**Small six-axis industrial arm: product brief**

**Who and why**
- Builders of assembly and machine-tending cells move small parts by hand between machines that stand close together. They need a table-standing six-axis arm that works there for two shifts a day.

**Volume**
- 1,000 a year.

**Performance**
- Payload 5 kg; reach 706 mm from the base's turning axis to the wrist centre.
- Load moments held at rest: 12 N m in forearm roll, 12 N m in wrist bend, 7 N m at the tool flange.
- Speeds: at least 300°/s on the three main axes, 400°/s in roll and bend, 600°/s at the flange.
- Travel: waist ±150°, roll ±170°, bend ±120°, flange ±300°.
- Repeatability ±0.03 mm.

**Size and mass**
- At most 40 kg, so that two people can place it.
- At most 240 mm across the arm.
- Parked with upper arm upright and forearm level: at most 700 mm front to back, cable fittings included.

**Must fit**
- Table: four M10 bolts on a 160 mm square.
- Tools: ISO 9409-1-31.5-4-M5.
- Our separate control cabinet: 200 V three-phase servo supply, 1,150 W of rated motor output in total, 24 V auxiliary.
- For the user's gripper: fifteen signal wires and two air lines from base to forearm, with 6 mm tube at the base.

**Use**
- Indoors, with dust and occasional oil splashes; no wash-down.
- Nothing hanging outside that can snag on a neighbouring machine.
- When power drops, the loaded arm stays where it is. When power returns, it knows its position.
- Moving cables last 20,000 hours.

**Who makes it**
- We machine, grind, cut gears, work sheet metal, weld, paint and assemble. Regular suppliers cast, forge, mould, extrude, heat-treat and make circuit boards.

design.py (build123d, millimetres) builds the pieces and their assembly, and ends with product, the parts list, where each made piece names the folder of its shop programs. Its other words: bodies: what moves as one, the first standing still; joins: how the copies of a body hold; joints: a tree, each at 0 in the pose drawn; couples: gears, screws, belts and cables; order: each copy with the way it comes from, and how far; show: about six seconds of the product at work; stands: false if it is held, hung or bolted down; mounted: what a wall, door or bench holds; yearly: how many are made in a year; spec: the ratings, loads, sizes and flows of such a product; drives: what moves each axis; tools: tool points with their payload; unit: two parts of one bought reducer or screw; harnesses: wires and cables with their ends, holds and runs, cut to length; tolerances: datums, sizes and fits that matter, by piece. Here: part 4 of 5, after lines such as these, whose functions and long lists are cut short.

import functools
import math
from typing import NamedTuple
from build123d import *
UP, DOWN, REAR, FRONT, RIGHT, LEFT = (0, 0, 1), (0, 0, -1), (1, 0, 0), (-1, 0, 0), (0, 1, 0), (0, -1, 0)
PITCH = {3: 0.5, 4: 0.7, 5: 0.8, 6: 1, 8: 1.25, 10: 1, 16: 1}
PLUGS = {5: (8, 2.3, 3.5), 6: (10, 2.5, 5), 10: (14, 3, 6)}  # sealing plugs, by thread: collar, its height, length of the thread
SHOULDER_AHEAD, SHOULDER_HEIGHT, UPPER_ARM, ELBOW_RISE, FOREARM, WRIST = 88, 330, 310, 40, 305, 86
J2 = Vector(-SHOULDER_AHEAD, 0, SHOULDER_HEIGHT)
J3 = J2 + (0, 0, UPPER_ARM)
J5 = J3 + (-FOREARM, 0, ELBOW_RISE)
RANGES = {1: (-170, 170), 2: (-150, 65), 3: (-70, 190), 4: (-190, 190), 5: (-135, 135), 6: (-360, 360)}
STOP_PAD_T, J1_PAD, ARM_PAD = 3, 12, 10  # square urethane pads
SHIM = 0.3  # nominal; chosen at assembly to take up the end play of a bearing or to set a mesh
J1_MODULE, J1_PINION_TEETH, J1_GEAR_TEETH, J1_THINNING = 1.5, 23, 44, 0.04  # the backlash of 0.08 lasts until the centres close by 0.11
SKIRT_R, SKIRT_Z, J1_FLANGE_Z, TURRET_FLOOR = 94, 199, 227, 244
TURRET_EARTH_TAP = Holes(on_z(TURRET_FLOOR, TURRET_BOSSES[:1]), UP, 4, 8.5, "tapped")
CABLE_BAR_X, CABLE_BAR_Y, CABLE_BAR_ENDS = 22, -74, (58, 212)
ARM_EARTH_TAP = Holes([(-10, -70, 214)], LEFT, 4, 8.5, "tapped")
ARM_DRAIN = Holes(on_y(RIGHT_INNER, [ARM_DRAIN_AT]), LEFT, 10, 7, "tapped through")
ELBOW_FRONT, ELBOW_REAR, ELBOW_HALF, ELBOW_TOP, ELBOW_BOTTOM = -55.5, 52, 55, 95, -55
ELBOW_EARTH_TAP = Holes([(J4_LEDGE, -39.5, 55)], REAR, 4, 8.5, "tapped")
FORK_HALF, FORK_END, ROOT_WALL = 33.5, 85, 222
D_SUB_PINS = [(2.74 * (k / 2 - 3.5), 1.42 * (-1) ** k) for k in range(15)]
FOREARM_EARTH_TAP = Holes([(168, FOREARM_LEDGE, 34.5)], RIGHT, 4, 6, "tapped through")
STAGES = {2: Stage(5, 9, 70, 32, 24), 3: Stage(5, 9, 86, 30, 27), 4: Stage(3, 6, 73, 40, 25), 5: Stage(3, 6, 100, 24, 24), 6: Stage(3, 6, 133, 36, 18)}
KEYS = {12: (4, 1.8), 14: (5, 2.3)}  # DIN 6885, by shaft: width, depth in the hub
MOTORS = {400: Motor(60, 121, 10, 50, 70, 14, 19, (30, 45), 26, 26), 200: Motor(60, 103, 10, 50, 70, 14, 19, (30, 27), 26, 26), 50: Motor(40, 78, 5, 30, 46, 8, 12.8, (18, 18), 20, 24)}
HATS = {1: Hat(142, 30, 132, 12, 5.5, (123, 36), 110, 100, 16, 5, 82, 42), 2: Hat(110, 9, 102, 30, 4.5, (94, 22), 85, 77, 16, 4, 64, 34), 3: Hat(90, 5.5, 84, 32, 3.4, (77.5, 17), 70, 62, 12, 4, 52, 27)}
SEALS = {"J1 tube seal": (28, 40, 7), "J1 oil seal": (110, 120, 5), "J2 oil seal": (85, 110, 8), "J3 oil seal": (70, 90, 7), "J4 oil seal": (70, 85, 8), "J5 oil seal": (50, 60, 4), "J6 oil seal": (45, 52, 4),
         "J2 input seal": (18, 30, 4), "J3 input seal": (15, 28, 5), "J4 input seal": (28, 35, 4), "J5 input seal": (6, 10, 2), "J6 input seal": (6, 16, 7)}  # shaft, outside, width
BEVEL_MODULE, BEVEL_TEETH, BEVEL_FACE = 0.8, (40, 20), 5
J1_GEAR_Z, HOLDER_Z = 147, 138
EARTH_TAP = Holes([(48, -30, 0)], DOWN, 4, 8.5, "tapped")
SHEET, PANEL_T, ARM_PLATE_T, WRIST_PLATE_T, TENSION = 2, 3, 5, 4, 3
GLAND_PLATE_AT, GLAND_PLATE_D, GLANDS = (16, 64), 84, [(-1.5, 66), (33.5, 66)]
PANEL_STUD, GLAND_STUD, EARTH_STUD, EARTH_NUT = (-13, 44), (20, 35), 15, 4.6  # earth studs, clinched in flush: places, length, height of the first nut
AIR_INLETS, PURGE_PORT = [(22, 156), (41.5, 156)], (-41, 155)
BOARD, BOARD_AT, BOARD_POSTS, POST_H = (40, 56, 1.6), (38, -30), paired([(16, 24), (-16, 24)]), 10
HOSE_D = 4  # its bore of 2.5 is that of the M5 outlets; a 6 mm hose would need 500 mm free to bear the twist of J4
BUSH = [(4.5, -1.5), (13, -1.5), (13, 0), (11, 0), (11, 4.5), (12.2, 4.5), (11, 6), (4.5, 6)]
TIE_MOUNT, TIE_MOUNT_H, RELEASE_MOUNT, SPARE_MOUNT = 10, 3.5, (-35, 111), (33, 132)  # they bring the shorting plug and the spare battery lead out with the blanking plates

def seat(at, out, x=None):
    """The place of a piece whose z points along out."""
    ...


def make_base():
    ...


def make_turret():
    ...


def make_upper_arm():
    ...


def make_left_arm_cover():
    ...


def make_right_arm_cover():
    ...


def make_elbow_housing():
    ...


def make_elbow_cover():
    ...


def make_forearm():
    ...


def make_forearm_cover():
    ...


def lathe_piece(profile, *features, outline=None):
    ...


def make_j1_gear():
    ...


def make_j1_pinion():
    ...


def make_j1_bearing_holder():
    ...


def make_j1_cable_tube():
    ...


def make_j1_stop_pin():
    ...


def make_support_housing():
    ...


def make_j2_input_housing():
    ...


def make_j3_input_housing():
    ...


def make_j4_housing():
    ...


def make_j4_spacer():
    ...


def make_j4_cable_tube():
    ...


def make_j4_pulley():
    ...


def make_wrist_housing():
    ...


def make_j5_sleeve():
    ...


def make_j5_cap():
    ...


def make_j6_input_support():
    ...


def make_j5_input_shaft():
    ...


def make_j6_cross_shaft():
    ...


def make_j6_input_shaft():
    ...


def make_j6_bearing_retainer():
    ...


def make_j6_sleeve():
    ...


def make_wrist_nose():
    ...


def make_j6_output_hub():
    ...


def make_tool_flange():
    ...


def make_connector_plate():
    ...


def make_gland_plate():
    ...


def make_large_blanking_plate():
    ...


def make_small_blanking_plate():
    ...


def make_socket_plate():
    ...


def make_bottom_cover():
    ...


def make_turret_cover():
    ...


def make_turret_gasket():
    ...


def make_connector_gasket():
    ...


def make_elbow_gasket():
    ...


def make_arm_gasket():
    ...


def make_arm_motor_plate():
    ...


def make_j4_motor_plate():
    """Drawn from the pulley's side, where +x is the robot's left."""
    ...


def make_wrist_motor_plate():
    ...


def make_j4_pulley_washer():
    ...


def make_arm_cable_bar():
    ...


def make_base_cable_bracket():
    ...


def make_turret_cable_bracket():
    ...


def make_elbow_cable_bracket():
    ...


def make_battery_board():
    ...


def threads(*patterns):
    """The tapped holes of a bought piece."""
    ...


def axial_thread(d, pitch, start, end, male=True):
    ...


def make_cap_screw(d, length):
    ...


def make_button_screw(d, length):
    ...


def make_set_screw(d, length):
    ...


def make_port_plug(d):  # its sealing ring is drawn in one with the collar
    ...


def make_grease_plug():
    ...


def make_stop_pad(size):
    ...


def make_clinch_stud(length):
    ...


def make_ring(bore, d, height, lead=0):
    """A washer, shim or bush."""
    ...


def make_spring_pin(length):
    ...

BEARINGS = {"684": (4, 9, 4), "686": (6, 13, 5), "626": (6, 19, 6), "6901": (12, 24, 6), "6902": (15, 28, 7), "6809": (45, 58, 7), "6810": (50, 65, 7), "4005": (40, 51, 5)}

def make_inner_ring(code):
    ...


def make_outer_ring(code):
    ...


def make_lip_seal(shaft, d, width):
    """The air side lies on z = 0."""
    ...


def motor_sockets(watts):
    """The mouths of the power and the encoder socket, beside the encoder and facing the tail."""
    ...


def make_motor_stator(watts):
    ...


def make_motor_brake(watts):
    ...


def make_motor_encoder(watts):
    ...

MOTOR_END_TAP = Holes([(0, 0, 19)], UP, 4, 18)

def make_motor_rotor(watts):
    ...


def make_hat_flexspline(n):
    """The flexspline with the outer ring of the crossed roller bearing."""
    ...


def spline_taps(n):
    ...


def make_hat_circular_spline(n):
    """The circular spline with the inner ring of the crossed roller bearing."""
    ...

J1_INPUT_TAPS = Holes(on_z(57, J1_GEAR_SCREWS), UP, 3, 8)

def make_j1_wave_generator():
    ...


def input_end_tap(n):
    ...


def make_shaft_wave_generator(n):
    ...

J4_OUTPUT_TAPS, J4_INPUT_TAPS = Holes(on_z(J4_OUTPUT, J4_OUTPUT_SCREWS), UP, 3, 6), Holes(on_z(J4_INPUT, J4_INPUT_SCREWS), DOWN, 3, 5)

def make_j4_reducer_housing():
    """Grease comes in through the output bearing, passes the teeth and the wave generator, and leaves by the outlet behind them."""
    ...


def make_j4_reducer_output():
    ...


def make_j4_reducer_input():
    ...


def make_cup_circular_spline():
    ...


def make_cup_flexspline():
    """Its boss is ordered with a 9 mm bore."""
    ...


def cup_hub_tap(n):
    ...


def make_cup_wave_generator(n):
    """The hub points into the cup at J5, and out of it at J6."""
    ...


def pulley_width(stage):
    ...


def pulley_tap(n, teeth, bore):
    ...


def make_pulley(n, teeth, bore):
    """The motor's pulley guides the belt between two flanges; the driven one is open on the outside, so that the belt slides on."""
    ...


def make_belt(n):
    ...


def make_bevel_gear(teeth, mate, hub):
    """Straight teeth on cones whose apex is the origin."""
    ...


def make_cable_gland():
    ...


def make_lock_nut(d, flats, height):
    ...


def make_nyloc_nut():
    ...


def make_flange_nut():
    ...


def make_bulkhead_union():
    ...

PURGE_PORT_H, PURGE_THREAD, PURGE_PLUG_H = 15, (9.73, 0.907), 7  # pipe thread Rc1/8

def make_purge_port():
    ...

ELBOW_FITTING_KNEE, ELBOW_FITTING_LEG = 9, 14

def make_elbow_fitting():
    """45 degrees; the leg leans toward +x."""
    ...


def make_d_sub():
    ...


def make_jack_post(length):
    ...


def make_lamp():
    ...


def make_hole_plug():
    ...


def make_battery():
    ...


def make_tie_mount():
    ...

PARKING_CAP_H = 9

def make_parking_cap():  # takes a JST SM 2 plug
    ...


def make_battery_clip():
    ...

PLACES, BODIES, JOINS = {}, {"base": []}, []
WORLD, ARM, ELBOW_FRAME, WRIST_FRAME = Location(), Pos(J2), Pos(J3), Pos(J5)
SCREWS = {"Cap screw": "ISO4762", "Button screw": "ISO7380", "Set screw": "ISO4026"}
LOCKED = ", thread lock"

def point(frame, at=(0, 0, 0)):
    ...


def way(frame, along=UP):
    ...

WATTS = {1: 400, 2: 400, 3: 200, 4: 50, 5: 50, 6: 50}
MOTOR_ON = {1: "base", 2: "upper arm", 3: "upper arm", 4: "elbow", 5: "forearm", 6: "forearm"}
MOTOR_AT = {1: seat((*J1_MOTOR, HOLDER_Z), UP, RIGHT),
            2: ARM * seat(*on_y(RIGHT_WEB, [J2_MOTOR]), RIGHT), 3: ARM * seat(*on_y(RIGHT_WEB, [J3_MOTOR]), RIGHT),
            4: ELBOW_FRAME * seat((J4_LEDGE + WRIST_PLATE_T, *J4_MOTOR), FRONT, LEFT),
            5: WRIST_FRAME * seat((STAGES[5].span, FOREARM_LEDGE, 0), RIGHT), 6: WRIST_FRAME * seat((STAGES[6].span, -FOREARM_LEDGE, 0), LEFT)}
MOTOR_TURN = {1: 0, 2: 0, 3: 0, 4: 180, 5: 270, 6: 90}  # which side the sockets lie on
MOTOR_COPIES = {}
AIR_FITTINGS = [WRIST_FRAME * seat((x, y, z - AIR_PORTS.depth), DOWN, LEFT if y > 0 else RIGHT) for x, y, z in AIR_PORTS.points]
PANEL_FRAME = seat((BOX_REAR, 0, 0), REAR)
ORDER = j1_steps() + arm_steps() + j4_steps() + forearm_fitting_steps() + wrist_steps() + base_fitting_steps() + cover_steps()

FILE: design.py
# ================================================================ wiring
# The controller stands in a cabinet of its own: it holds the six servo amplifiers, the contactors and the stop circuit. Its two cables end at the glands.
#   200 V, three phases: amplifier n -> power cable -> motor n; 2.8 A (peak 8.5) at J1 and J2, 1.6 A (5.8) at J3, 0.6 A (2.1) at J4 to J6
#   24 V, 1.7 A: brake output n -> signal cable -> shorting plug -> brake n -> common return -> shorting plug -> signal cable; the stop circuit drops these with the contactors.
#      The shorting plug is tied to the small blanking plate, and draws its two leads out with it; the brake release box takes its place outside, and there has both ends of all six coils.
#   24 V, 20 mA: motor-on contact -> signal cable -> lamp
#   24 V, 0.2 A: signal cable -> battery board -> 5 V, 0.1 A for each encoder, whose screened data pair goes back to amplifier n by the signal cable; each screen has a pin of its own
#   3.6 V: battery -> battery board -> the six encoders' turn counters. A spare lead comes out with the large blanking plate, and takes the new cell before the old one is unplugged.
#   earth: power cable -> each motor's frame, and by AWG18 (0.035 ohm at most) a screw of its own in base, turret, upper arm, elbow and forearm, and a stud on the connector plate and on the gland plate;
#      the glands clamp the two cables' screens all round, and their toothed nuts bear on bare lands of the gland plate
#   15 user wires and two air tubes run from the connector plate to the forearm.
# Fuses for the motors and brakes are in the controller. Every wire that shares the bundle with the phases is insulated for 600 V.
AMPS, BRAKE_AMPS = {400: 2.8, 200: 1.6, 50: 0.6}, 0.28
FINE, SMALL, BOND = "AWG28 flex PTFE 600 V", "AWG26 flex PTFE 600 V", "AWG18 flex PTFE 600 V green-yellow"
PHASE_WIRE = {400: "AWG20 flex PTFE 600 V", 200: "AWG22 flex PTFE 600 V", 50: SMALL}
PHASES = {"U": "red", "V": "white", "W": "blue"}
MOTOR_EARTH = {1: "power.4", 2: "power.8", 3: "power.12", 4: "elbow_splice.1", 5: "forearm_splice.1", 6: "forearm_splice.1"}
BONDS = [("power.16", "base_splice.1"), ("base_splice.1", "base_earth.1"), ("base_splice.1", "panel_earth.1"), ("base_splice.1", "gland_earth.1"),
         ("power.20", "turret_splice.1"), ("turret_splice.1", "turret_earth.1"), ("turret_splice.1", "arm_earth.1"),
         ("power.24", "elbow_splice.1"), ("elbow_splice.1", "elbow_earth.1"), ("elbow_splice.1", "forearm_splice.1"), ("forearm_splice.1", "forearm_earth.1")]
RETURN_PINS, USER_PINS = {7: 29, 8: 30}, range(1, 16)  # the brakes' return: pin of the release plugs, pin of the signal plug
INLINE_X = 72  # where the two cables plug into the arm's harness
INLINE = {"signal": ("DF11 2x15", GLANDS[0]), "power": ("Mini-Fit 2x12", GLANDS[1])}
RELEASE = {name: {"by": "JST SM 8", "at": [INLINE_X, RELEASE_MOUNT[0] + aside, RELEASE_MOUNT[1]], "row": list(UP), "keyed": name} for name, aside in (("release_in", 5), ("release_out", -5))}
USER_PLUGS = {"Base": {"by": "DF11 2x8", "at": [76, -9, 128], "row": list(RIGHT), "body": "base"},
              "Forearm": {"by": "DF11 2x8", "at": list(J5 + (200, 0, 30)), "row": list(RIGHT), "body": "forearm"}}  # the sockets are soldered to short leads on the bench
BATTERY_PLUG = {"by": "JST SM 2", "at": [84, 16, 103], "row": list(UP)}


def user_wires(start, end):
    return [[f"USER{k}", f"{start}.{k}", f"{end}.{k}", f"{FINE} violet", 0.5] for k in USER_PINS]


def arm_wires():
    wires = [["+24V", "signal.25", "supply.1", f"{SMALL} red", 0.2], ["GND", "signal.26", "supply.2", f"{SMALL} black", 0.2],
             ["LAMP+", "signal.27", "lamp.1", f"{FINE} orange", 0.02], ["LAMP-", "signal.28", "lamp.2", f"{FINE} black", 0.02], *(["PE", *ends, BOND] for ends in BONDS)]
    for pin, signal in RETURN_PINS.items():
        wires += [["BRAKE-", *ends, f"{SMALL} brown", 3 * BRAKE_AMPS] for ends in ((f"signal.{signal}", f"release_in.{pin}"), (f"release_out.{pin}", "brake_splice.1"))]
    for n, watts in WATTS.items():
        wires += [[f"{phase}{n}", f"power.{4 * n - 4 + k}", f"motor{n}.{k}", f"{PHASE_WIRE[watts]} {colour}", AMPS[watts]] for k, (phase, colour) in enumerate(PHASES.items(), 1)]
        wires += [["PE", MOTOR_EARTH[n], f"motor{n}.4", f"{PHASE_WIRE[watts]} green-yellow"],
                  [f"BRAKE{n}+", f"signal.{n + 18}", f"release_in.{n}", f"{SMALL} yellow", BRAKE_AMPS], [f"BRAKE{n}+", f"release_out.{n}", f"motor{n}.5", f"{SMALL} yellow", BRAKE_AMPS],
                  ["BRAKE-", "brake_splice.1", f"motor{n}.6", f"{SMALL} brown", BRAKE_AMPS],
                  ["+5V", f"board.{2 * n - 1}", f"encoder{n}.1", f"{FINE} red", 0.1], ["GND", f"board.{2 * n}", f"encoder{n}.2", f"{FINE} black", 0.1],
                  ["VBAT", f"board.{2 * n + 11}", f"encoder{n}.3", f"{FINE} orange", 0.001]]
    return wires + user_wires("base_user", "forearm_user")


def data_cores(n):
    """Net, pin of the signal plug, pin of the encoder, colour, amps."""
    return [[f"DATA{n}+", str(3 * n - 2), "5", "blue", 0.02], [f"DATA{n}-", str(3 * n - 1), "6", "white", 0.02], ["SHIELD", str(3 * n), "4", "bare", 0]]


def wire_end(copy, by, frame, at, out, row=RIGHT, **words):
    return {"on": copy, "by": by, "at": point(frame, at), "out": way(frame, out), "row": way(frame, row)} | words


def inline_plug(name, out, mate):
    plug, gland = INLINE[name]
    return {"by": plug, "at": [INLINE_X, *gland], "out": list(out), "row": list(UP), "mates": mate}


def arm_ends():
    ends = {name: inline_plug(name, FRONT, f"{name.title()} cable.plug") for name in INLINE}
    for n, watts in WATTS.items():
        for name, at, key in zip(("motor", "encoder"), motor_sockets(watts), ("black housing, key A", "white housing, key B")):
            ends[f"{name}{n}"] = wire_end(MOTOR_COPIES[n][1], "Micro-Fit 2x3", MOTOR_AT[n] * Rot(Z=MOTOR_TURN[n]), at, DOWN, keyed=f"{key}, marked J{n}")
    for k, (at, fitting) in enumerate(zip(AIR_INLETS, AIR_FITTINGS), 1):
        ends[f"air_in{k}"] = wire_end(f"Air union-{k}", "fitting", PANEL_FRAME, (*at, PANEL_T - 13), DOWN)
        ends[f"air_out{k}"] = wire_end(f"Air elbow-{k}", "fitting", fitting * Pos(Z=ELBOW_FITTING_KNEE) * Rot(Y=45), (0, 0, ELBOW_FITTING_LEG), UP)
    for k, (link, frame, tap, out) in enumerate((("base", Pos(Z=HOLDER_Z), EARTH_TAP, REAR), ("turret", WORLD, TURRET_EARTH_TAP, FRONT), ("arm", ARM, ARM_EARTH_TAP, DOWN),
                                                 ("elbow", ELBOW_FRAME, ELBOW_EARTH_TAP, DOWN), ("forearm", WRIST_FRAME, FOREARM_EARTH_TAP, REAR)), 1):
        ends[f"{link}_earth"] = wire_end(f"Earth screw-{k}", "ring M4", frame, tap.points[0], out, tap.out)
    for k, (sheet, at, inside, out) in enumerate((("panel", PANEL_STUD, 0, FRONT), ("gland", GLAND_STUD, PANEL_T, REAR)), 1):
        ends[f"{sheet}_earth"] = wire_end(f"Earth stud-{k}", "ring M4", PANEL_FRAME, (*at, inside - EARTH_NUT), out, DOWN)
    for name, body, at, along in (("base", "base", (62, 14, 36), REAR), ("brake", "base", (44, -52, 84), DOWN), ("turret", "turret", (-30, -18, 270), FRONT), ("elbow", "elbow", J3 + (62, -36, -24), DOWN), ("forearm", "forearm", J5 + (196, 26, 0), RIGHT)):
        ends[f"{name}_splice"] = {"by": "splice", "body": body, "at": list(at), "along": list(along)}
    ends |= {f"{link.lower()}_user": plug | {"out": list(DOWN), "mates": f"{link} user lead.plug"} for link, plug in USER_PLUGS.items()}
    ends |= {name: plug | {"out": list(FRONT), "mates": f"Shorting plug.{name}"} for name, plug in RELEASE.items()}
    return ends | {"supply": {"board": "Battery board-1", "ref": "J1"}, "board": {"board": "Battery board-1", "ref": "J4"},
                   "lamp": wire_end("Lamp-1", "JST XH 2", PLACES["Lamp"][0], (0, 0, -14), DOWN, REAR)}


def arm_harness():
    """One harness serves the whole arm. It hangs in a loop in the base, crosses J1 to J4 along their axes, and is held on both sides of each."""
    arm, elbow, fore = ((lambda *at, origin=origin: list(origin + at)) for origin in (J2, J3, J5))
    holds = {"pack": {"at": [32, -52, 120], "along": [0.8, 0.6, 0]},
             "base": {"tie": "Base cable bracket-1", "at": [0, -66, 86], "along": list(DOWN)},
             "turret": {"tie": "Turret cable bracket-1", "at": [1, 0, 256], "along": list(UP)},
             "low": {"tie": "Arm cable bar-1", "at": arm(CABLE_BAR_X, -83, 80), "along": list(UP)},
             "high": {"tie": "Arm cable bar-1", "at": arm(CABLE_BAR_X, -83, 96), "along": list(UP)},
             "elbow": {"tie": "Elbow cable bracket-1", "at": elbow(42, -32, -6), "along": list(REAR)},
             "root": {"by": "Cable bush-1", "at": fore(ROOT_WALL + 3, 0, 0), "along": list(FRONT)}}
    trunk = [["pack", 56, [8, -63, 111], "base"], ["base", 440, [0, -58, 42], [0, -24, 17], [0, 28, 17], [0, 54, 44], [0, 34, 76], [0, 6, 100], [0, 0, 132], "turret"],
             ["turret", 310, [-16, 6, 286], arm(33, 8, -15), arm(4, -15, -1), arm(0, -55, 0), arm(5, -84, 20), arm(18, -86, 56), "low"], ["low", 16, "high"],
             ["high", 295, arm(20, -87, 170), elbow(8, -87, -70), elbow(0, -84, -16), elbow(0, -56, 0), elbow(12, -34, -3), "elbow"]]
    through_j4 = ["elbow", 370, elbow(66, -29, -4), elbow(86, -10, 2), elbow(88, 20, 10), elbow(80, 37, 32), elbow(66, 26, 58), elbow(56, -1, 68), elbow(46, -22, 57), elbow(34, -19, 40), elbow(20, -6, 37),
                  elbow(4, 0, ELBOW_RISE), elbow(-20, 0, ELBOW_RISE), "root"]  # most of a turn round the axis; loose and greased, so that each wire twists by itself
    branches = [["pack", 135, [44, -15, 104], [32, 22, 74], "power"], ["pack", 105, [44, -28, 102], [40, -8, 72], "signal"], ["pack", 120, [50, -30, 95], "supply"], ["pack", 120, [46, -34, 100], [36, -26, 60], "board"],
                ["pack", 75, [62, -42, 122], [74, -34, 131], "base_earth"], ["pack", 125, [44, -34, 104], [36, -14, 64], [40, 10, 40], "base_splice"],
                ["pack", 170, [48, -40, 100], [58, -40, 50], [84, -42, 36], "panel_earth"], ["pack", 215, [46, -30, 100], [52, -16, 50], [64, 30, 28], [88, 45, 33], "gland_earth"],
                ["pack", 170, [52, -38, 104], [66, -30, 72], [50, -28, 58], [38, -30, 84], [42, -30, 108], "release_in"], ["pack", 170, [52, -44, 104], [68, -42, 72], [52, -42, 58], [38, -40, 84], [42, -40, 108], "release_out"],
                ["pack", 50, [46, -46, 112], "brake_splice"], ["pack", 85, [54, -24, 116], [68, -12, 106], "base_user"],
                ["pack", 135, [52, -16, 110], [70, 18, 126], "air_in1"], ["pack", 150, [46, -6, 116], [66, 36, 126], "air_in2"],
                ["turret", 95, [-8, 10, 276], [-20, 26, 258], "turret_earth"], ["turret", 55, [-6, -8, 276], "turret_splice"], ["high", 125, arm(6, -76, 125), arm(-10, -72, 180), "arm_earth"],
                ["elbow", 110, elbow(58, -38, 12), elbow(36, -24, 56), "lamp"], ["elbow", 32, elbow(60, -34, -10), "elbow_splice"], ["elbow", 125, elbow(62, -38, 10), elbow(40, -39, 26), elbow(4, -39, 28), "elbow_earth"],
                ["root", 50, fore(200, 6, 0), "forearm_splice"], ["root", 90, fore(204, 14, 6), fore(200, 36, 20), "forearm_earth"], ["root", 45, fore(204, 0, 6), "forearm_user"], ["root", 53, "air_out1"], ["root", 53, "air_out2"]]
    for name, further in (("motor", 0), ("encoder", 10)):
        branches += [["base", 120 + further, [-18, -62, 48], [-38, -42, 14], f"{name}1"],
                     ["low", 145 - further, arm(10, -84, 50), arm(-12, -80, 58), arm(-14, -66, 92), f"{name}2"], ["high", 138, arm(2, -80, 132), arm(-14, -52, 166), f"{name}3"],
                     ["elbow", 75, elbow(66, -28, -16), elbow(80, -18, -20), f"{name}4"],
                     ["root", 150, fore(195, -12, -24), fore(150, -28, -32), fore(122, -38, -27), f"{name}5"], ["root", 100 + further, fore(198, 14, -22), fore(170, 37, -28), f"{name}6"]]
    return {"name": "Arm", "after": "@bottom cover unit", "ends": arm_ends(), "holds": holds, "wires": arm_wires(),
            "runs": [{"via": via, "cover": "grey spiral"} for via in trunk] + [through_j4] + branches,
            "cables": [{"kind": "PU hose 4x2.5, robot grade", "d": HOSE_D, "from": f"air_in{k}", "to": f"air_out{k}"} for k in (1, 2)]
            + [{"kind": "2x0.08 screened twisted-pair robot cable with drain wire, PTFE 600 V", "d": 2, "from": "signal", "to": f"encoder{n}", "cores": data_cores(n)} for n in WATTS]}


def gland_cable(name, gland, kind, length):
    """The last stretch of one of the controller's cables."""
    y, z = INLINE[name][1]
    cores = {start.split(".")[1]: (net, wire.split()[-1], *amps) for net, start, _, wire, *amps in arm_wires() if start.startswith(name)}
    cores |= {pin: (net, *rest) for n in WATTS for net, pin, _, *rest in data_cores(n) if name == "signal"}
    return {"name": f"{name.title()} cable", "after": "@connector plate unit",
            "ends": {"outside": {"by": "open", "at": [150, y, z], "out": list(FRONT)}, "plug": inline_plug(name, REAR, f"Arm.{name}") | {"fitted_in_place": True}},
            "holds": {"gland": {"by": gland, "at": [135, y, z], "along": list(FRONT)}}, "runs": [["outside", 16, "gland", length, "plug"]],
            "cables": [{"kind": kind, "d": 15.8, "from": "outside", "to": "plug", "cores": [[net, pin, pin, *rest] for pin, (net, *rest) in cores.items()]}]}


def user_lead(k, link):
    frame = PLACES["User socket"][k - 1]
    cups = {str(pin): point(frame, (*at, -6)) for pin, at in zip(USER_PINS, D_SUB_PINS[::2] + D_SUB_PINS[1::2])}
    return {"name": f"{link} user lead", "after": f"User socket-{k}", "runs": [["socket", 45, "plug"]], "wires": user_wires("socket", "plug"),
            "ends": {"socket": wire_end(f"User socket-{k}", "solder", frame, (0, 0, -6), DOWN, REAR, pins=cups), "plug": USER_PLUGS[link] | {"out": list(UP), "mates": f"Arm.{link.lower()}_user"}}}


def battery_wires(start, end, plus="BAT1"):
    return [[plus, f"{start}.1", f"{end}.1", "AWG26 red", 0.001], ["GND", f"{start}.2", f"{end}.2", "AWG26 black", 0.001]]


HARNESSES = [
    arm_harness(), gland_cable("signal", "Cable gland-1", "30x0.25 screened twisted-pair cable", 59), gland_cable("power", "Cable gland-2", "24x0.75 screened 600 V cable", 52),
    user_lead(1, "Base"), user_lead(2, "Forearm"),
    {"name": "Shorting plug", "after": "@bottom cover unit", "runs": [["release_in", 24, "hatch", 24, "release_out"]],
     "holds": {"hatch": {"tie": "Tie mount-1", "at": point(PLACES["Tie mount"][0], (0, 0, TIE_MOUNT_H + 1.6)), "along": list(LEFT), "after": "@release hatch unit"}},
     "ends": {name: plug | {"out": list(REAR), "mates": f"Arm.{name}"} for name, plug in RELEASE.items()},
     "wires": [[f"BRAKE{n}+", f"release_in.{n}", f"release_out.{n}", f"{SMALL} yellow", BRAKE_AMPS] for n in WATTS]
     + [["BRAKE-", f"release_in.{pin}", f"release_out.{pin}", f"{SMALL} brown", 3 * BRAKE_AMPS] for pin in RETURN_PINS]},
    {"name": "Battery extension", "after": "@bottom cover unit", "runs": [["board", 200, [28, 0, 50], [30, 14, 84], [56, 12, 98], [62, -14, 92], [80, -16, 100], "plug"]], "wires": battery_wires("plug", "board"),
     "ends": {"board": {"board": "Battery board-1", "ref": "J2", "keyed": "label BAT1"}, "plug": BATTERY_PLUG | {"out": list(LEFT), "mates": "Battery lead.plug"}}},
    {"name": "Spare battery extension", "after": "@bottom cover unit", "runs": [["board", 220, [44, 4, 48], [52, 16, 80], [34, 42, 96], [44, 44, 122], [72, 33, 130], "plug"]], "wires": battery_wires("plug", "board", "BAT2"),
     "ends": {"board": {"board": "Battery board-1", "ref": "J3", "keyed": "label BAT2"}, "plug": wire_end("Parking cap-1", BATTERY_PLUG["by"], PLACES["Parking cap"][0], (0, 0, PARKING_CAP_H), UP, REAR)}},
    {"name": "Battery lead", "after": "@battery unit", "runs": [["cell", 40, "plug"]], "wires": battery_wires("cell", "plug"),
     "ends": {"cell": wire_end("Battery-1", "lead", PLACES["Battery"][0], (0, 0, 25), UP, pitch=3), "plug": BATTERY_PLUG | {"out": list(RIGHT), "mates": "Battery extension.plug"}}},
]


# ================================================================ the list of pieces
PAINT = "#cfcb96 paint"
MADE = {  # material and finish: pieces. The five cast links are sent out for T6 heat treatment before they are machined, which their routes leave out
    ("aluminium A356", PAINT): ["Base", "Turret", "Upper arm", "Left arm cover", "Right arm cover", "Elbow housing", "Elbow cover", "Forearm", "Forearm cover"],
    ("aluminium 6061-T6", PAINT): ["J4 housing", "Wrist housing", "Wrist nose"],
    ("aluminium 6061-T6", "aluminium"): ["J2 input housing", "J3 input housing", "J4 pulley", "J5 cap", "J6 input support", "J6 bearing retainer", "J6 sleeve"],
    ("alloy steel 42CrMo4", "blackened steel"): ["J1 gear", "J1 pinion", "J1 stop pin"],  # cut from bar that is sold hardened and tempered, so no quench distorts the teeth
    ("steel C45", "blackened steel"): ["J1 cable tube", "Support housing", "J4 spacer", "J5 sleeve", "J5 input shaft", "J6 cross shaft", "J6 input shaft", "J6 output hub"],
    ("alloy steel 42CrMo4", "nickel"): ["Tool flange"],
    ("acetal (POM)", "white plastic"): ["J4 cable tube"],
    ("steel DC01", PAINT): ["Connector plate", "Gland plate", "Large blanking plate", "Small blanking plate", "Socket plate", "Turret cover", "Bottom cover"],
    ("steel DC01", "zinc steel"): ["J4 pulley washer", "Arm cable bar", "Base cable bracket", "Turret cable bracket", "Elbow cable bracket"],
    ("mild steel S235", "zinc steel"): ["Arm motor plate", "J4 motor plate", "Wrist motor plate", "J1 bearing holder"],
    ("rubber NBR", "grey rubber"): ["Arm gasket", "Turret gasket", "Connector gasket", "Elbow gasket"],
    ("FR4", "green"): ["Battery board"],
}
SHIMS = {"J1 shim": (52, 57.8), "J2 shim": (22, 27.8), "J3 shim": (19, 23.8), "J5 shim": (7, 8.8), "J6 shim": (48, 50.8), "Flange shim": (40.1, 43.4), "Pivot shim": (45.1, 48.5), "Bevel shim": (6.1, 9)}
PULLEYS = {f"J{n} motor pulley": (n, stage.driver, MOTORS[WATTS[n]].shaft) for n, stage in STAGES.items()} | {f"J{n} pulley": (n, STAGES[n].driven, bore) for n, bore in ((2, 12), (3, 12), (5, 6), (6, 6))}
REDUCERS = {  # as sold; grams of flexspline, circular spline and wave generator
    1: ("strain wave reducer, high-torque hat unit 32, 50 to 1, 99 N m, peak 281 N m, hollow, with crossed roller bearing and seal seat", 1450, 1150, 500),
    2: ("strain wave reducer, high-torque hat unit 25, 80 to 1, 82 N m, peak 178 N m, with crossed roller bearing", 480, 580, 260),
    3: ("strain wave reducer, high-torque hat unit 20, 80 to 1, 44 N m, peak 96 N m, with crossed roller bearing", 230, 320, 170),
    5: ("strain wave reducer, high-torque cup component set 14, 80 to 1, 10 N m, peak 30 N m", 20, 42, 38),
    6: ("strain wave reducer, high-torque cup component set 14, 50 to 1, 7 N m, peak 23 N m", 20, 42, 38),
}
J4_REDUCER = "strain wave reducer, hollow unit 17, 50 to 1, 16 N m, bore 22, with seals on the hollow shaft and a grease outlet"
MOTOR_DATA = {400: (1.27, 1.3, (850, 420, 90, 340)), 200: (0.64, 0.7, (550, 420, 90, 240)), 50: (0.16, 0.32, (230, 180, 50, 60))}  # rated and brake N m; grams of stator, brake, encoder, rotor


def bought(name, material, finish, grams, tapped=()):
    return {"bought": name, "material": material, "finish": finish, "grams": grams} | ({"threads": list(tapped)} if tapped else {})


def list_pieces():
    pieces = {name: {"folder": name.lower().replace(" ", "_"), "material": material, "finish": finish} for (material, finish), names in MADE.items() for name in names}
    for watts, (torque, brake, grams) in MOTOR_DATA.items():
        name = f"AC servo motor {watts} W 200 V, {torque} N m, 6500 rpm, flange {MOTORS[watts].square}, short sealed shaft, with 24 V brake {brake} N m and 17-bit absolute encoder"
        for part, finish, weight in zip(("stator", "brake", "encoder", "rotor"), ("black paint", "grey steel", "#a02020 plastic", "bright steel"), grams):
            pieces[f"Motor {watts} W {part}"] = bought(name, "PBT" if part == "encoder" else "steel", finish, weight, threads(MOTOR_END_TAP) * (part == "rotor" and watts > 50))
    input_taps = {1: J1_INPUT_TAPS, 2: input_end_tap(2), 3: input_end_tap(3), 5: cup_hub_tap(5), 6: cup_hub_tap(6)}
    for n, (name, flexspline, spline, generator) in REDUCERS.items():
        pieces[f"J{n} flexspline"] = bought(name, "alloy steel", "grey steel", flexspline)
        pieces[f"J{n} circular spline"] = bought(name, "alloy steel", "bright steel", spline, threads(spline_taps(n)) if n in HATS else ())
        pieces[f"J{n} wave generator"] = bought(name, "alloy steel", "bright steel", generator, threads(input_taps[n]))
    pieces["J4 reducer housing"] = bought(J4_REDUCER, "alloy steel", "grey steel", 680)
    pieces["J4 reducer output"] = bought(J4_REDUCER, "bearing steel", "bright steel", 200, threads(J4_OUTPUT_TAPS))
    pieces["J4 reducer input"] = bought(J4_REDUCER, "alloy steel", "bright steel", 90, threads(J4_INPUT_TAPS))
    for piece, (n, teeth, bore) in PULLEYS.items():
        stage = STAGES[n]
        grams = round(2.1e-3 * pulley_width(stage) * ((teeth * stage.pitch / math.pi - 2) ** 2 - bore ** 2))
        pieces[piece] = bought(f"timing pulley HTD {stage.pitch}M, {teeth} teeth, {stage.width} mm belt, bore {bore}", "aluminium 6061", "aluminium", grams, () if bore in KEYS else threads(pulley_tap(n, teeth, bore)))
    for n, stage in STAGES.items():
        length = stage.belt_teeth * stage.pitch
        pieces[f"J{n} belt"] = bought(f"timing belt HTD {stage.pitch}M, {stage.width} wide, endless, {length} long, {stage.belt_teeth} teeth", "rubber", "black rubber", round(length * stage.width * stage.pitch / 1300)) | {"flexible": True}
    for code, (bore, d, width) in BEARINGS.items():
        kind = "crossed roller bearing" if code == "4005" else f"{'thin section' if bore > 40 else 'deep groove'} ball bearing {code}-2RS,"
        grams = d * width / 9.5 if bore >= 40 else (d * d - bore * bore) * width / 240
        for part, share in (("outer", 0.7), ("inner", 0.3)):  # the 684 runs open in the reducer's grease
            pieces[f"Bearing {code} {part} ring"] = {"bought": "BEARING 684"} if code == "684" else bought(f"{kind} {bore} x {d} x {width}", "bearing steel", "ground steel", round(share * grams, 1))
    for piece, (shaft, d, width) in SEALS.items():
        pieces[piece] = bought(f"rotary shaft seal {shaft} x {d} x {width}, type A, nbr", "rubber", "black rubber", round((d * d - shaft * shaft) * width / 700, 1))
    pieces["J4 input seal"]["bought"] = J4_REDUCER
    for piece, (bore, d) in SHIMS.items():
        pieces[piece] = bought(f"shim ring {bore} x {d}, from a set of 0.1 to 0.5 in steps of 0.02", "steel", "bright steel", round((d * d - bore * bore) / 540, 2))
    for d, (collar, height, length) in PLUGS.items():
        name = f"sealing screw plug M{d} x {PITCH[d]}, collar {collar} with captive NBR ring, hexagon socket, 16 bar"
        pieces[f"Port plug M{d}"] = bought(name, "steel", PAINT if d == ARM_DRAIN.d else "bright steel", round((collar ** 2 * height + d * d * length) / 170, 1), [axial_thread(d, PITCH[d], 0, -length)])
    for piece, size in (("J1 stop pad", J1_PAD), ("Arm stop pad", ARM_PAD)):
        pieces[piece] = bought(f"urethane rubber bumper pad {size} x {size} x {STOP_PAD_T}, 90 Shore A", "rubber", "grey rubber", round(size * size * STOP_PAD_T / 830, 1))
    for piece in sorted(PLACES):
        kind, _, size = piece.removesuffix(LOCKED).rpartition(" ")
        if kind in SCREWS:
            pieces[piece] = {"bought": f"{SCREWS[kind]} {size}", "finish": "bright steel"}
    return pieces | {
        "Grease plug": bought("sealing screw plug M5 x 0.8, hexagon head with captive NBR ring, 16 bar", "steel", "bright steel", 2.4, [axial_thread(5, 0.8, 0, -5)]),
        "Earth screw": bought("earthing screw M4 x 8, button head, serrated underneath to bite and lock", "steel", "bright steel", 1.2, [axial_thread(4, 0.7, 0, -8)]),
        "Lock nut M4": {"bought": "ISO10511 M4"},
        "Battery stud": {"bought": "STUD M4x12", "finish": PAINT},
        "Earth stud": {"bought": f"STUD M4x{EARTH_STUD}", "finish": PAINT},  # only its flush head is painted
        "Earth nut": bought("flange nut M4, serrated underneath to bite and lock", "steel", "zinc steel", 1.2, [axial_thread(4, 0.7, 0, EARTH_NUT, False)]),
        "Washer M4": {"bought": "ISO7089 M4"},
        "Spring washer M4": bought("conical spring lock washer, pressed flat, 4.3 x 18 x 1", "steel", "zinc steel", 2),
        "Spring washer M5": bought("conical spring lock washer, pressed flat, 5.3 x 18 x 1", "steel", "zinc steel", 2),
        "Spring pin 2x12": bought("spring pin ISO8752 2 x 12", "spring steel", "black steel", 0.2),
        "Bevel gear": bought("straight bevel gear, module 0.8, 40 teeth, hardened, bore 6", "steel", "ground steel", 20),
        "Bevel pinion": bought("straight bevel pinion, module 0.8, 20 teeth, hardened, bore 6", "steel", "ground steel", 8),
        "Cable gland": bought("brass EMC cable gland M25 x 1.5 with screen contact, long nut, cable 10 to 16 mm, IP68", "brass", "chrome", 70, [axial_thread(25, 1.5, 0, -8)]),
        "Gland nut": bought("EMC gland locknut M25 x 1.5, with cutting teeth", "brass", "nickel", 10, [axial_thread(25, 1.5, 0, 4, False)]),
        "Air union": bought("push-in reducing bulkhead union M14 x 1, 6 mm tube to 4 mm tube, 10 bar", "brass", "brass", 24, [axial_thread(14, 1, 0, -10)]),
        "Purge port": bought("bulkhead socket M14 x 1 to Rc1/8", "brass", "nickel", 32, [axial_thread(14, 1, 0, -10), axial_thread(*PURGE_THREAD, PURGE_PORT_H, PURGE_PORT_H - PURGE_PLUG_H - 2, False)]),
        "Purge plug": bought("taper plug R1/8, hexagon socket, coated with sealant", "steel", "bright steel", 3, [axial_thread(*PURGE_THREAD, 0, -PURGE_PLUG_H)]),
        "Union nut": bought("panel nut M14 x 1", "brass", "nickel", 3, [axial_thread(14, 1, 0, 4, False)]),
        "Air elbow": bought("push-in 45 degree elbow M5, 4 mm tube, 10 bar", "brass", "nickel", 6, [axial_thread(5, 0.8, 0, -4)]),
        "User socket": bought("D-sub 15 panel connector, solder cups, 3 A", "steel", "nickel", 9),
        "Jack post long": bought("D-sub jack post M3 x 6", "brass", "nickel", 1, [axial_thread(3, 0.5, 0, -6)]),
        "Jack post short": bought("D-sub jack post M3 x 3", "brass", "nickel", 1, [axial_thread(3, 0.5, 0, -3)]),
        "Lamp": bought("dome indicator lamp M16 x 1, LED, 24 V DC 20 mA, amber, with socket", "PC", "#ffae00 plastic", 12, [axial_thread(16, 1, 0, -14)]),
        "Access plug": bought("snap-in hole plug 50 mm", "LDPE", "#cfcb96 plastic", 3),
        "Cable bush": bought("split rubber grommet, hole 22, wall 4.5, bore 9", "rubber", "black rubber", 2),
        "Board standoff": bought("hexagon standoff M3 x 10, female both ends", "brass", "brass", 1.5, [axial_thread(3, 0.5, 0, POST_H, False)]),
        "Battery": bought("lithium thionyl chloride backup battery ER6V, 3.6 V 2 Ah, primary, with leads", "steel", "#5a3c8c plastic", 17),
        "Tie mount": bought("self-adhesive cable tie mount 10 x 10", "PA6", "white plastic", 0.2),
        "Parking cap": bought("blank JST SM 2 housing without contacts, on an adhesive base", "PA6", "black plastic", 0.5),
        "Battery clip": bought("nylon P-clip 14 mm, M4", "PA6", "white plastic", 1.5),
    }


PIECES = list_pieces()


def copies(name, piece):
    return [place * piece for place in PLACES[name]]


if __name__ == "__main__":
    assembly = Compound(children=[
        *copies("Base", make_base()),  # Base
        *copies("Turret", make_turret()),  # Turret
        *copies("Upper arm", make_upper_arm()),  # Upper arm
        *copies("Left arm cover", make_left_arm_cover()),  # Left arm cover
        *copies("Right arm cover", make_right_arm_cover()),  # Right arm cover
        *copies("Elbow housing", make_elbow_housing()),  # Elbow housing
        *copies("Elbow cover", make_elbow_cover()),  # Elbow cover
        *copies("Forearm", make_forearm()),  # Forearm
        *copies("Forearm cover", make_forearm_cover()),  # Forearm cover
        *copies("J4 housing", make_j4_housing()),  # J4 housing
        *copies("Wrist housing", make_wrist_housing()),  # Wrist housing
        *copies("Wrist nose", make_wrist_nose()),  # Wrist nose
        *copies("J2 input housing", make_j2_input_housing()),  # J2 input housing
        *copies("J3 input housing", make_j3_input_housing()),  # J3 input housing
        *copies("J4 pulley", make_j4_pulley()),  # J4 pulley
        *copies("J5 cap", make_j5_cap()),  # J5 cap
        *copies("J6 input support", make_j6_input_support()),  # J6 input support
        *copies("J6 bearing retainer", make_j6_bearing_retainer()),  # J6 bearing retainer
        *copies("J6 sleeve", make_j6_sleeve()),  # J6 sleeve
        *copies("J1 gear", make_j1_gear()),  # J1 gear
        *copies("J1 pinion", make_j1_pinion()),  # J1 pinion
        *copies("J1 cable tube", make_j1_cable_tube()),  # J1 cable tube
        *copies("J1 stop pin", make_j1_stop_pin()),  # J1 stop pin
        *copies("Support housing", make_support_housing()),  # Support housing
        *copies("J4 spacer", make_j4_spacer()),  # J4 spacer
        *copies("J5 sleeve", make_j5_sleeve()),  # J5 sleeve
        *copies("J5 input shaft", make_j5_input_shaft()),  # J5 input shaft
        *copies("J6 cross shaft", make_j6_cross_shaft()),  # J6 cross shaft
        *copies("J6 input shaft", make_j6_input_shaft()),  # J6 input shaft
        *copies("J6 output hub", make_j6_output_hub()),  # J6 output hub
        *copies("Tool flange", make_tool_flange()),  # Tool flange
        *copies("J4 cable tube", make_j4_cable_tube()),  # J4 cable tube
        *copies("Connector plate", make_connector_plate()),  # Connector plate
        *copies("Gland plate", make_gland_plate()),  # Gland plate
        *copies("Large blanking plate", make_large_blanking_plate()),  # Large blanking plate
        *copies("Small blanking plate", make_small_blanking_plate()),  # Small blanking plate
        *copies("Socket plate", make_socket_plate()),  # Socket plate
        *copies("Turret cover", make_turret_cover()),  # Turret cover
        *copies("Bottom cover", make_bottom_cover()),  # Bottom cover
        *copies("J4 pulley washer", make_j4_pulley_washer()),  # J4 pulley washer
        *copies("Arm cable bar", make_arm_cable_bar()),  # Arm cable bar
        *copies("Base cable bracket", make_base_cable_bracket()),  # Base cable bracket
        *copies("Turret cable bracket", make_turret_cable_bracket()),  # Turret cable bracket
        *copies("Elbow cable bracket", make_elbow_cable_bracket()),  # Elbow cable bracket
        *copies("Arm motor plate", make_arm_motor_plate()),  # Arm motor plate
        *copies("J4 motor plate", make_j4_motor_plate()),  # J4 motor plate
        *copies("Wrist motor plate", make_wrist_motor_plate()),  # Wrist motor plate
        *copies("J1 bearing holder", make_j1_bearing_holder()),  # J1 bearing holder
        *copies("Arm gasket", make_arm_gasket()),  # Arm gasket
        *copies("Turret gasket", make_turret_gasket()),  # Turret gasket
        *copies("Connector gasket", make_connector_gasket()),  # Connector gasket
        *copies("Elbow gasket", make_elbow_gasket()),  # Elbow gasket
        *copies("Battery board", make_battery_board()),  # Battery board

        *copies("Motor 400 W stator", make_motor_stator(400)),  # Motor 400 W stator
        *copies("Motor 400 W brake", make_motor_brake(400)),  # Motor 400 W brake
        *copies("Motor 400 W encoder", make_motor_encoder(400)),  # Motor 400 W encoder
        *copies("Motor 400 W rotor", make_motor_rotor(400)),  # Motor 400 W rotor
        *copies("Motor 200 W stator", make_motor_stator(200)),  # Motor 200 W stator
        *copies("Motor 200 W brake", make_motor_brake(200)),  # Motor 200 W brake
        *copies("Motor 200 W encoder", make_motor_encoder(200)),  # Motor 200 W encoder
        *copies("Motor 200 W rotor", make_motor_rotor(200)),  # Motor 200 W rotor
        *copies("Motor 50 W stator", make_motor_stator(50)),  # Motor 50 W stator
        *copies("Motor 50 W brake", make_motor_brake(50)),  # Motor 50 W brake
        *copies("Motor 50 W encoder", make_motor_encoder(50)),  # Motor 50 W encoder
        *copies("Motor 50 W rotor", make_motor_rotor(50)),  # Motor 50 W rotor
        *copies("J1 flexspline", make_hat_flexspline(1)),  # J1 flexspline
        *copies("J1 circular spline", make_hat_circular_spline(1)),  # J1 circular spline
        *copies("J1 wave generator", make_j1_wave_generator()),  # J1 wave generator
        *copies("J2 flexspline", make_hat_flexspline(2)),  # J2 flexspline
        *copies("J2 circular spline", make_hat_circular_spline(2)),  # J2 circular spline
        *copies("J2 wave generator", make_shaft_wave_generator(2)),  # J2 wave generator
        *copies("J3 flexspline", make_hat_flexspline(3)),  # J3 flexspline
        *copies("J3 circular spline", make_hat_circular_spline(3)),  # J3 circular spline
        *copies("J3 wave generator", make_shaft_wave_generator(3)),  # J3 wave generator
        *copies("J5 flexspline", make_cup_flexspline()),  # J5 flexspline
        *copies("J5 circular spline", make_cup_circular_spline()),  # J5 circular spline
        *copies("J5 wave generator", make_cup_wave_generator(5)),  # J5 wave generator
        *copies("J6 flexspline", make_cup_flexspline()),  # J6 flexspline
        *copies("J6 circular spline", make_cup_circular_spline()),  # J6 circular spline
        *copies("J6 wave generator", make_cup_wave_generator(6)),  # J6 wave generator
        *copies("J4 reducer housing", make_j4_reducer_housing()),  # J4 reducer housing
        *copies("J4 reducer output", make_j4_reducer_output()),  # J4 reducer output
        *copies("J4 reducer input", make_j4_reducer_input()),  # J4 reducer input
        *copies("J2 motor pulley", make_pulley(*PULLEYS["J2 motor pulley"])),  # J2 motor pulley
        *copies("J3 motor pulley", make_pulley(*PULLEYS["J3 motor pulley"])),  # J3 motor pulley
        *copies("J4 motor pulley", make_pulley(*PULLEYS["J4 motor pulley"])),  # J4 motor pulley
        *copies("J5 motor pulley", make_pulley(*PULLEYS["J5 motor pulley"])),  # J5 motor pulley
        *copies("J6 motor pulley", make_pulley(*PULLEYS["J6 motor pulley"])),  # J6 motor pulley
        *copies("J2 pulley", make_pulley(*PULLEYS["J2 pulley"])),  # J2 pulley
        *copies("J3 pulley", make_pulley(*PULLEYS["J3 pulley"])),  # J3 pulley
        *copies("J5 pulley", make_pulley(*PULLEYS["J5 pulley"])),  # J5 pulley
        *copies("J6 pulley", make_pulley(*PULLEYS["J6 pulley"])),  # J6 pulley
        *copies("J2 belt", make_belt(2)),  # J2 belt
        *copies("J3 belt", make_belt(3)),  # J3 belt
        *copies("J4 belt", make_belt(4)),  # J4 belt
        *copies("J5 belt", make_belt(5)),  # J5 belt
        *copies("J6 belt", make_belt(6)),  # J6 belt
        *copies("Bearing 684 outer ring", make_outer_ring("684")),  # Bearing 684 outer ring
        *copies("Bearing 684 inner ring", make_inner_ring("684")),  # Bearing 684 inner ring
        *copies("Bearing 686 outer ring", make_outer_ring("686")),  # Bearing 686 outer ring
        *copies("Bearing 686 inner ring", make_inner_ring("686")),  # Bearing 686 inner ring
        *copies("Bearing 626 outer ring", make_outer_ring("626")),  # Bearing 626 outer ring
        *copies("Bearing 626 inner ring", make_inner_ring("626")),  # Bearing 626 inner ring
        *copies("Bearing 6901 outer ring", make_outer_ring("6901")),  # Bearing 6901 outer ring
        *copies("Bearing 6901 inner ring", make_inner_ring("6901")),  # Bearing 6901 inner ring
        *copies("Bearing 6902 outer ring", make_outer_ring("6902")),  # Bearing 6902 outer ring
        *copies("Bearing 6902 inner ring", make_inner_ring("6902")),  # Bearing 6902 inner ring
        *copies("Bearing 6809 outer ring", make_outer_ring("6809")),  # Bearing 6809 outer ring
        *copies("Bearing 6809 inner ring", make_inner_ring("6809")),  # Bearing 6809 inner ring
        *copies("Bearing 6810 outer ring", make_outer_ring("6810")),  # Bearing 6810 outer ring
        *copies("Bearing 6810 inner ring", make_inner_ring("6810")),  # Bearing 6810 inner ring
        *copies("Bearing 4005 outer ring", make_outer_ring("4005")),  # Bearing 4005 outer ring
        *copies("Bearing 4005 inner ring", make_inner_ring("4005")),  # Bearing 4005 inner ring
        *copies("J1 tube seal", make_lip_seal(*SEALS["J1 tube seal"])),  # J1 tube seal
        *copies("J1 oil seal", make_lip_seal(*SEALS["J1 oil seal"])),  # J1 oil seal
        *copies("J2 oil seal", make_lip_seal(*SEALS["J2 oil seal"])),  # J2 oil seal
        *copies("J3 oil seal", make_lip_seal(*SEALS["J3 oil seal"])),  # J3 oil seal
        *copies("J4 oil seal", make_lip_seal(*SEALS["J4 oil seal"])),  # J4 oil seal
        *copies("J5 oil seal", make_lip_seal(*SEALS["J5 oil seal"])),  # J5 oil seal
        *copies("J6 oil seal", make_lip_seal(*SEALS["J6 oil seal"])),  # J6 oil seal
        *copies("J2 input seal", make_lip_seal(*SEALS["J2 input seal"])),  # J2 input seal
        *copies("J3 input seal", make_lip_seal(*SEALS["J3 input seal"])),  # J3 input seal
        *copies("J4 input seal", make_lip_seal(*SEALS["J4 input seal"])),  # J4 input seal
        *copies("J5 input seal", make_lip_seal(*SEALS["J5 input seal"])),  # J5 input seal
        *copies("J6 input seal", make_lip_seal(*SEALS["J6 input seal"])),  # J6 input seal
        *copies("J1 shim", make_ring(*SHIMS["J1 shim"], SHIM)),  # J1 shim
        *copies("J2 shim", make_ring(*SHIMS["J2 shim"], SHIM)),  # J2 shim
        *copies("J3 shim", make_ring(*SHIMS["J3 shim"], SHIM)),  # J3 shim
        *copies("J5 shim", make_ring(*SHIMS["J5 shim"], SHIM)),  # J5 shim
        *copies("J6 shim", make_ring(*SHIMS["J6 shim"], SHIM)),  # J6 shim
        *copies("Flange shim", make_ring(*SHIMS["Flange shim"], SHIM)),  # Flange shim
        *copies("Pivot shim", make_ring(*SHIMS["Pivot shim"], SHIM)),  # Pivot shim
        *copies("Bevel shim", make_ring(*SHIMS["Bevel shim"], SHIM)),  # Bevel shim
        *copies("Button screw M3x12, thread lock", make_button_screw(3, 12)),  # Button screw M3x12, thread lock
        *copies("Button screw M3x6, thread lock", make_button_screw(3, 6)),  # Button screw M3x6, thread lock
        *copies("Button screw M4x10, thread lock", make_button_screw(4, 10)),  # Button screw M4x10, thread lock
        *copies("Button screw M4x16, thread lock", make_button_screw(4, 16)),  # Button screw M4x16, thread lock
        *copies("Button screw M4x8, thread lock", make_button_screw(4, 8)),  # Button screw M4x8, thread lock
        *copies("Cap screw M3x10, thread lock", make_cap_screw(3, 10)),  # Cap screw M3x10, thread lock
        *copies("Cap screw M3x12, thread lock", make_cap_screw(3, 12)),  # Cap screw M3x12, thread lock
        *copies("Cap screw M3x16, thread lock", make_cap_screw(3, 16)),  # Cap screw M3x16, thread lock
        *copies("Cap screw M3x30, thread lock", make_cap_screw(3, 30)),  # Cap screw M3x30, thread lock
        *copies("Cap screw M3x8, thread lock", make_cap_screw(3, 8)),  # Cap screw M3x8, thread lock
        *copies("Cap screw M4x10, thread lock", make_cap_screw(4, 10)),  # Cap screw M4x10, thread lock
        *copies("Cap screw M4x12, thread lock", make_cap_screw(4, 12)),  # Cap screw M4x12, thread lock
        *copies("Cap screw M4x14, thread lock", make_cap_screw(4, 14)),  # Cap screw M4x14, thread lock
        *copies("Cap screw M4x16, thread lock", make_cap_screw(4, 16)),  # Cap screw M4x16, thread lock
        *copies("Cap screw M4x18, thread lock", make_cap_screw(4, 18)),  # Cap screw M4x18, thread lock
        *copies("Cap screw M4x20, thread lock", make_cap_screw(4, 20)),  # Cap screw M4x20, thread lock
        *copies("Cap screw M4x8, thread lock", make_cap_screw(4, 8)),  # Cap screw M4x8, thread lock
        *copies("Cap screw M5x20, thread lock", make_cap_screw(5, 20)),  # Cap screw M5x20, thread lock
        *copies("Cap screw M5x40, thread lock", make_cap_screw(5, 40)),  # Cap screw M5x40, thread lock
        *copies("Cap screw M6x16, thread lock", make_cap_screw(6, 16)),  # Cap screw M6x16, thread lock
        *copies("Set screw M3x3, thread lock", make_set_screw(3, 3)),  # Set screw M3x3, thread lock
        *copies("Port plug M5", make_port_plug(5)),  # Port plug M5
        *copies("Port plug M6", make_port_plug(6)),  # Port plug M6
        *copies("Port plug M10", make_port_plug(10)),  # Port plug M10
        *copies("Grease plug", make_grease_plug()),  # Grease plug
        *copies("Earth screw", make_button_screw(4, 8)),  # Earth screw
        *copies("Lock nut M4", make_nyloc_nut()),  # Lock nut M4
        *copies("Battery stud", make_clinch_stud(12)),  # Battery stud
        *copies("Earth stud", make_clinch_stud(EARTH_STUD)),  # Earth stud
        *copies("Earth nut", make_flange_nut()),  # Earth nut
        *copies("J1 stop pad", make_stop_pad(J1_PAD)),  # J1 stop pad
        *copies("Arm stop pad", make_stop_pad(ARM_PAD)),  # Arm stop pad
        *copies("Washer M4", make_ring(4.3, 9, 0.8)),  # Washer M4
        *copies("Spring washer M4", make_ring(4.3, 18, 1)),  # Spring washer M4
        *copies("Spring washer M5", make_ring(5.3, 18, 1)),  # Spring washer M5
        *copies("Spring pin 2x12", make_spring_pin(12)),  # Spring pin 2x12
        *copies("Bevel gear", make_bevel_gear(*BEVEL_TEETH, 12)),  # Bevel gear
        *copies("Bevel pinion", make_bevel_gear(*BEVEL_TEETH[::-1], 12)),  # Bevel pinion
        *copies("Cable gland", make_cable_gland()),  # Cable gland
        *copies("Gland nut", make_lock_nut(25, 30, 4)),  # Gland nut
        *copies("Air union", make_bulkhead_union()),  # Air union
        *copies("Purge port", make_purge_port()),  # Purge port
        *copies("Purge plug", make_set_screw(PURGE_THREAD[0], PURGE_PLUG_H)),  # Purge plug
        *copies("Union nut", make_lock_nut(14, 17, 4)),  # Union nut
        *copies("Air elbow", make_elbow_fitting()),  # Air elbow
        *copies("User socket", make_d_sub()),  # User socket
        *copies("Jack post long", make_jack_post(6)),  # Jack post long
        *copies("Jack post short", make_jack_post(3)),  # Jack post short
        *copies("Lamp", make_lamp()),  # Lamp
        *copies("Access plug", make_hole_plug()),  # Access plug
        *copies("Cable bush", lathe_piece(BUSH)),  # Cable bush
        *copies("Board standoff", make_lock_nut(3, 5.5, POST_H)),  # Board standoff
        *copies("Battery", make_battery()),  # Battery
        *copies("Battery clip", make_battery_clip()),  # Battery clip
        *copies("Tie mount", make_tie_mount()),  # Tie mount
        *copies("Parking cap", make_parking_cap()),  # Parking cap
    ])


def hinge(name, on, moves, at, axis, limits=None):
    return {"name": name, "type": "hinge", "on": on, "moves": moves, "at": list(at), "axis": list(axis)} | ({"range": list(limits)} if limits else {})


def bored(*at, position=0.03):
    return {"at": list(at), "size": "H7", "position": position, "ra": 1.6}


def on_bore(bore, step=0, k=0):
    """A point on the wall of one step of a bore, just above its floor."""
    d, depth = bore.steps[step]
    return point(seat(bore.points[k], bore.out), (0, d / 2, 0.8 - depth))


def seats_held(face, first, *walls, size="H7", position=0.03, turned_over=(), others=()):
    """The first of the bores, of that size, is the second datum; those in turned_over are cut in another set-up, located from it."""
    in_line = [bored(*first, position=position) | {"size": size}, *(bored(*at, position=position) for at in walls)]
    return {"general": "ISO 2768-mK", "datums": [list(face), list(first)], "features": [*in_line, *(bored(*at, position=0.04) for at in turned_over), *others]}


def spigot(*at):
    return {"at": list(at), "size": "h7", "position": 0.03}


# Rated: three quarters of motor times ratio, within the reducer's limit for mean torque (113 N m at J2).
# The wrist's allowed moments, 12, 12 and 7 N m, are loads that it holds at rest; they stand under "spec".
# With J4 turned, the controller keeps J3 between -59 and 184 degrees, clear of the motor box.
AXES = {  # carried by, moves, through, direction, range, reduction, rated and peak N m, degrees a second
    1: ("base", "turret", (0, 0, SKIRT_Z), UP, RANGES[1], -50, 90, 216, 376),
    2: ("turret", "upper arm", J2, RIGHT, RANGES[2], 80, 100, 178, 350),
    3: ("upper arm", "elbow", J3, RIGHT, RANGES[3], -80, 42.6, 96, 400),
    4: ("elbow", "forearm", J3 + (ELBOW_FRONT, 0, ELBOW_RISE), FRONT, RANGES[4], -50, 9.6, 28, 450),
    5: ("forearm", "wrist", J5, RIGHT, RANGES[5], -80, 9.6, 23, 450),
    6: ("wrist", "flange", J5 - (WRIST - 10, 0, 0), FRONT, RANGES[6], -50, 6, 18, 720),
}
INPUT_ON = MOTOR_ON | {6: "wrist"}
REDUCER_PAIRS = {n: [f"J{n} wave generator-1", f"J{n} flexspline-1"] for n in AXES} | {4: ["J4 reducer input-1", "J4 reducer output-1"]}
PICK, PLACE, LIFTED = {"J1": 60, "J2": -62, "J3": 22, "J5": -50}, {"J1": -110, "J2": -50, "J3": 0, "J5": -40}, {"J2": -25, "J3": 15, "J5": -80}

product = {
    "name": "Six-axis industrial robot arm, 5 kg, 706 mm reach",
    "yearly": 1000,
    "pieces": PIECES,
    "bodies": BODIES,
    "joins": JOINS,
    "joints": [
        *(hinge(f"J{n}", *axis[:5]) for n, axis in AXES.items()),
        *(hinge(f"J{n} input", INPUT_ON[n], f"J{n} input", *axis[2:4]) for n, axis in AXES.items()),
        hinge("J6 cross shaft", "wrist", "J6 cross shaft", J5, LEFT),
        *(hinge(f"J{n} rotor", MOTOR_ON[n], f"J{n} rotor", point(frame), way(frame)) for n, frame in MOTOR_AT.items()),
    ],
    "couples": [
        *({"follows": f"J{n} input", "drive": f"J{n}", "ratio": axis[5], "between": REDUCER_PAIRS[n], "unit": True} for n, axis in AXES.items()),
        {"follows": "J1 rotor", "drive": "J1 input", "ratio": -J1_GEAR_TEETH / J1_PINION_TEETH, "between": ["J1 pinion-1", "J1 gear-1"]},
        {"follows": "J6 cross shaft", "drive": "J6 input", "ratio": -BEVEL_TEETH[1] / BEVEL_TEETH[0], "between": ["Bevel gear-1", "Bevel pinion-1"]},
        *({"follows": f"J{n} rotor", "drive": "J6 cross shaft" if n == 6 else f"J{n} input", "between": [f"J{n} motor pulley-1", f"J{n} pulley-1"], "belt": f"J{n} belt-1"} for n in STAGES),  # the J6 rotor also follows J5, two turns for one
    ],
    "drives": [{"joint": f"J{n}", "by": MOTOR_COPIES[n][::3], "rated": axis[6], "peak": axis[7], "speed": axis[8], "brake": True} | ({"with": "J5"} if n == 6 else {}) for n, axis in AXES.items()],
    "tools": [{"on": "Tool flange-1", "at": list(J5 - (WRIST, 0, 0)), "payload_kg": 5}],
    "harnesses": HARNESSES,
    "order": ORDER,
    "show": [
        {"move": LIFTED | {"J1": PICK["J1"]}, "seconds": 0.9},
        {"move": PICK | {"J6": 90}, "seconds": 0.7},
        {"move": LIFTED, "seconds": 0.6},
        {"move": {"J1": -10, "J2": 15, "J3": 25, "J4": 100, "J5": 70, "J6": -270}, "seconds": 1.3},
        {"move": LIFTED | {"J1": PLACE["J1"], "J4": 0, "J6": 0}, "seconds": 1.2},
        {"move": PLACE, "seconds": 0.6},
        {"move": {f"J{n}": 0 for n in AXES}, "seconds": 1.1},
    ],
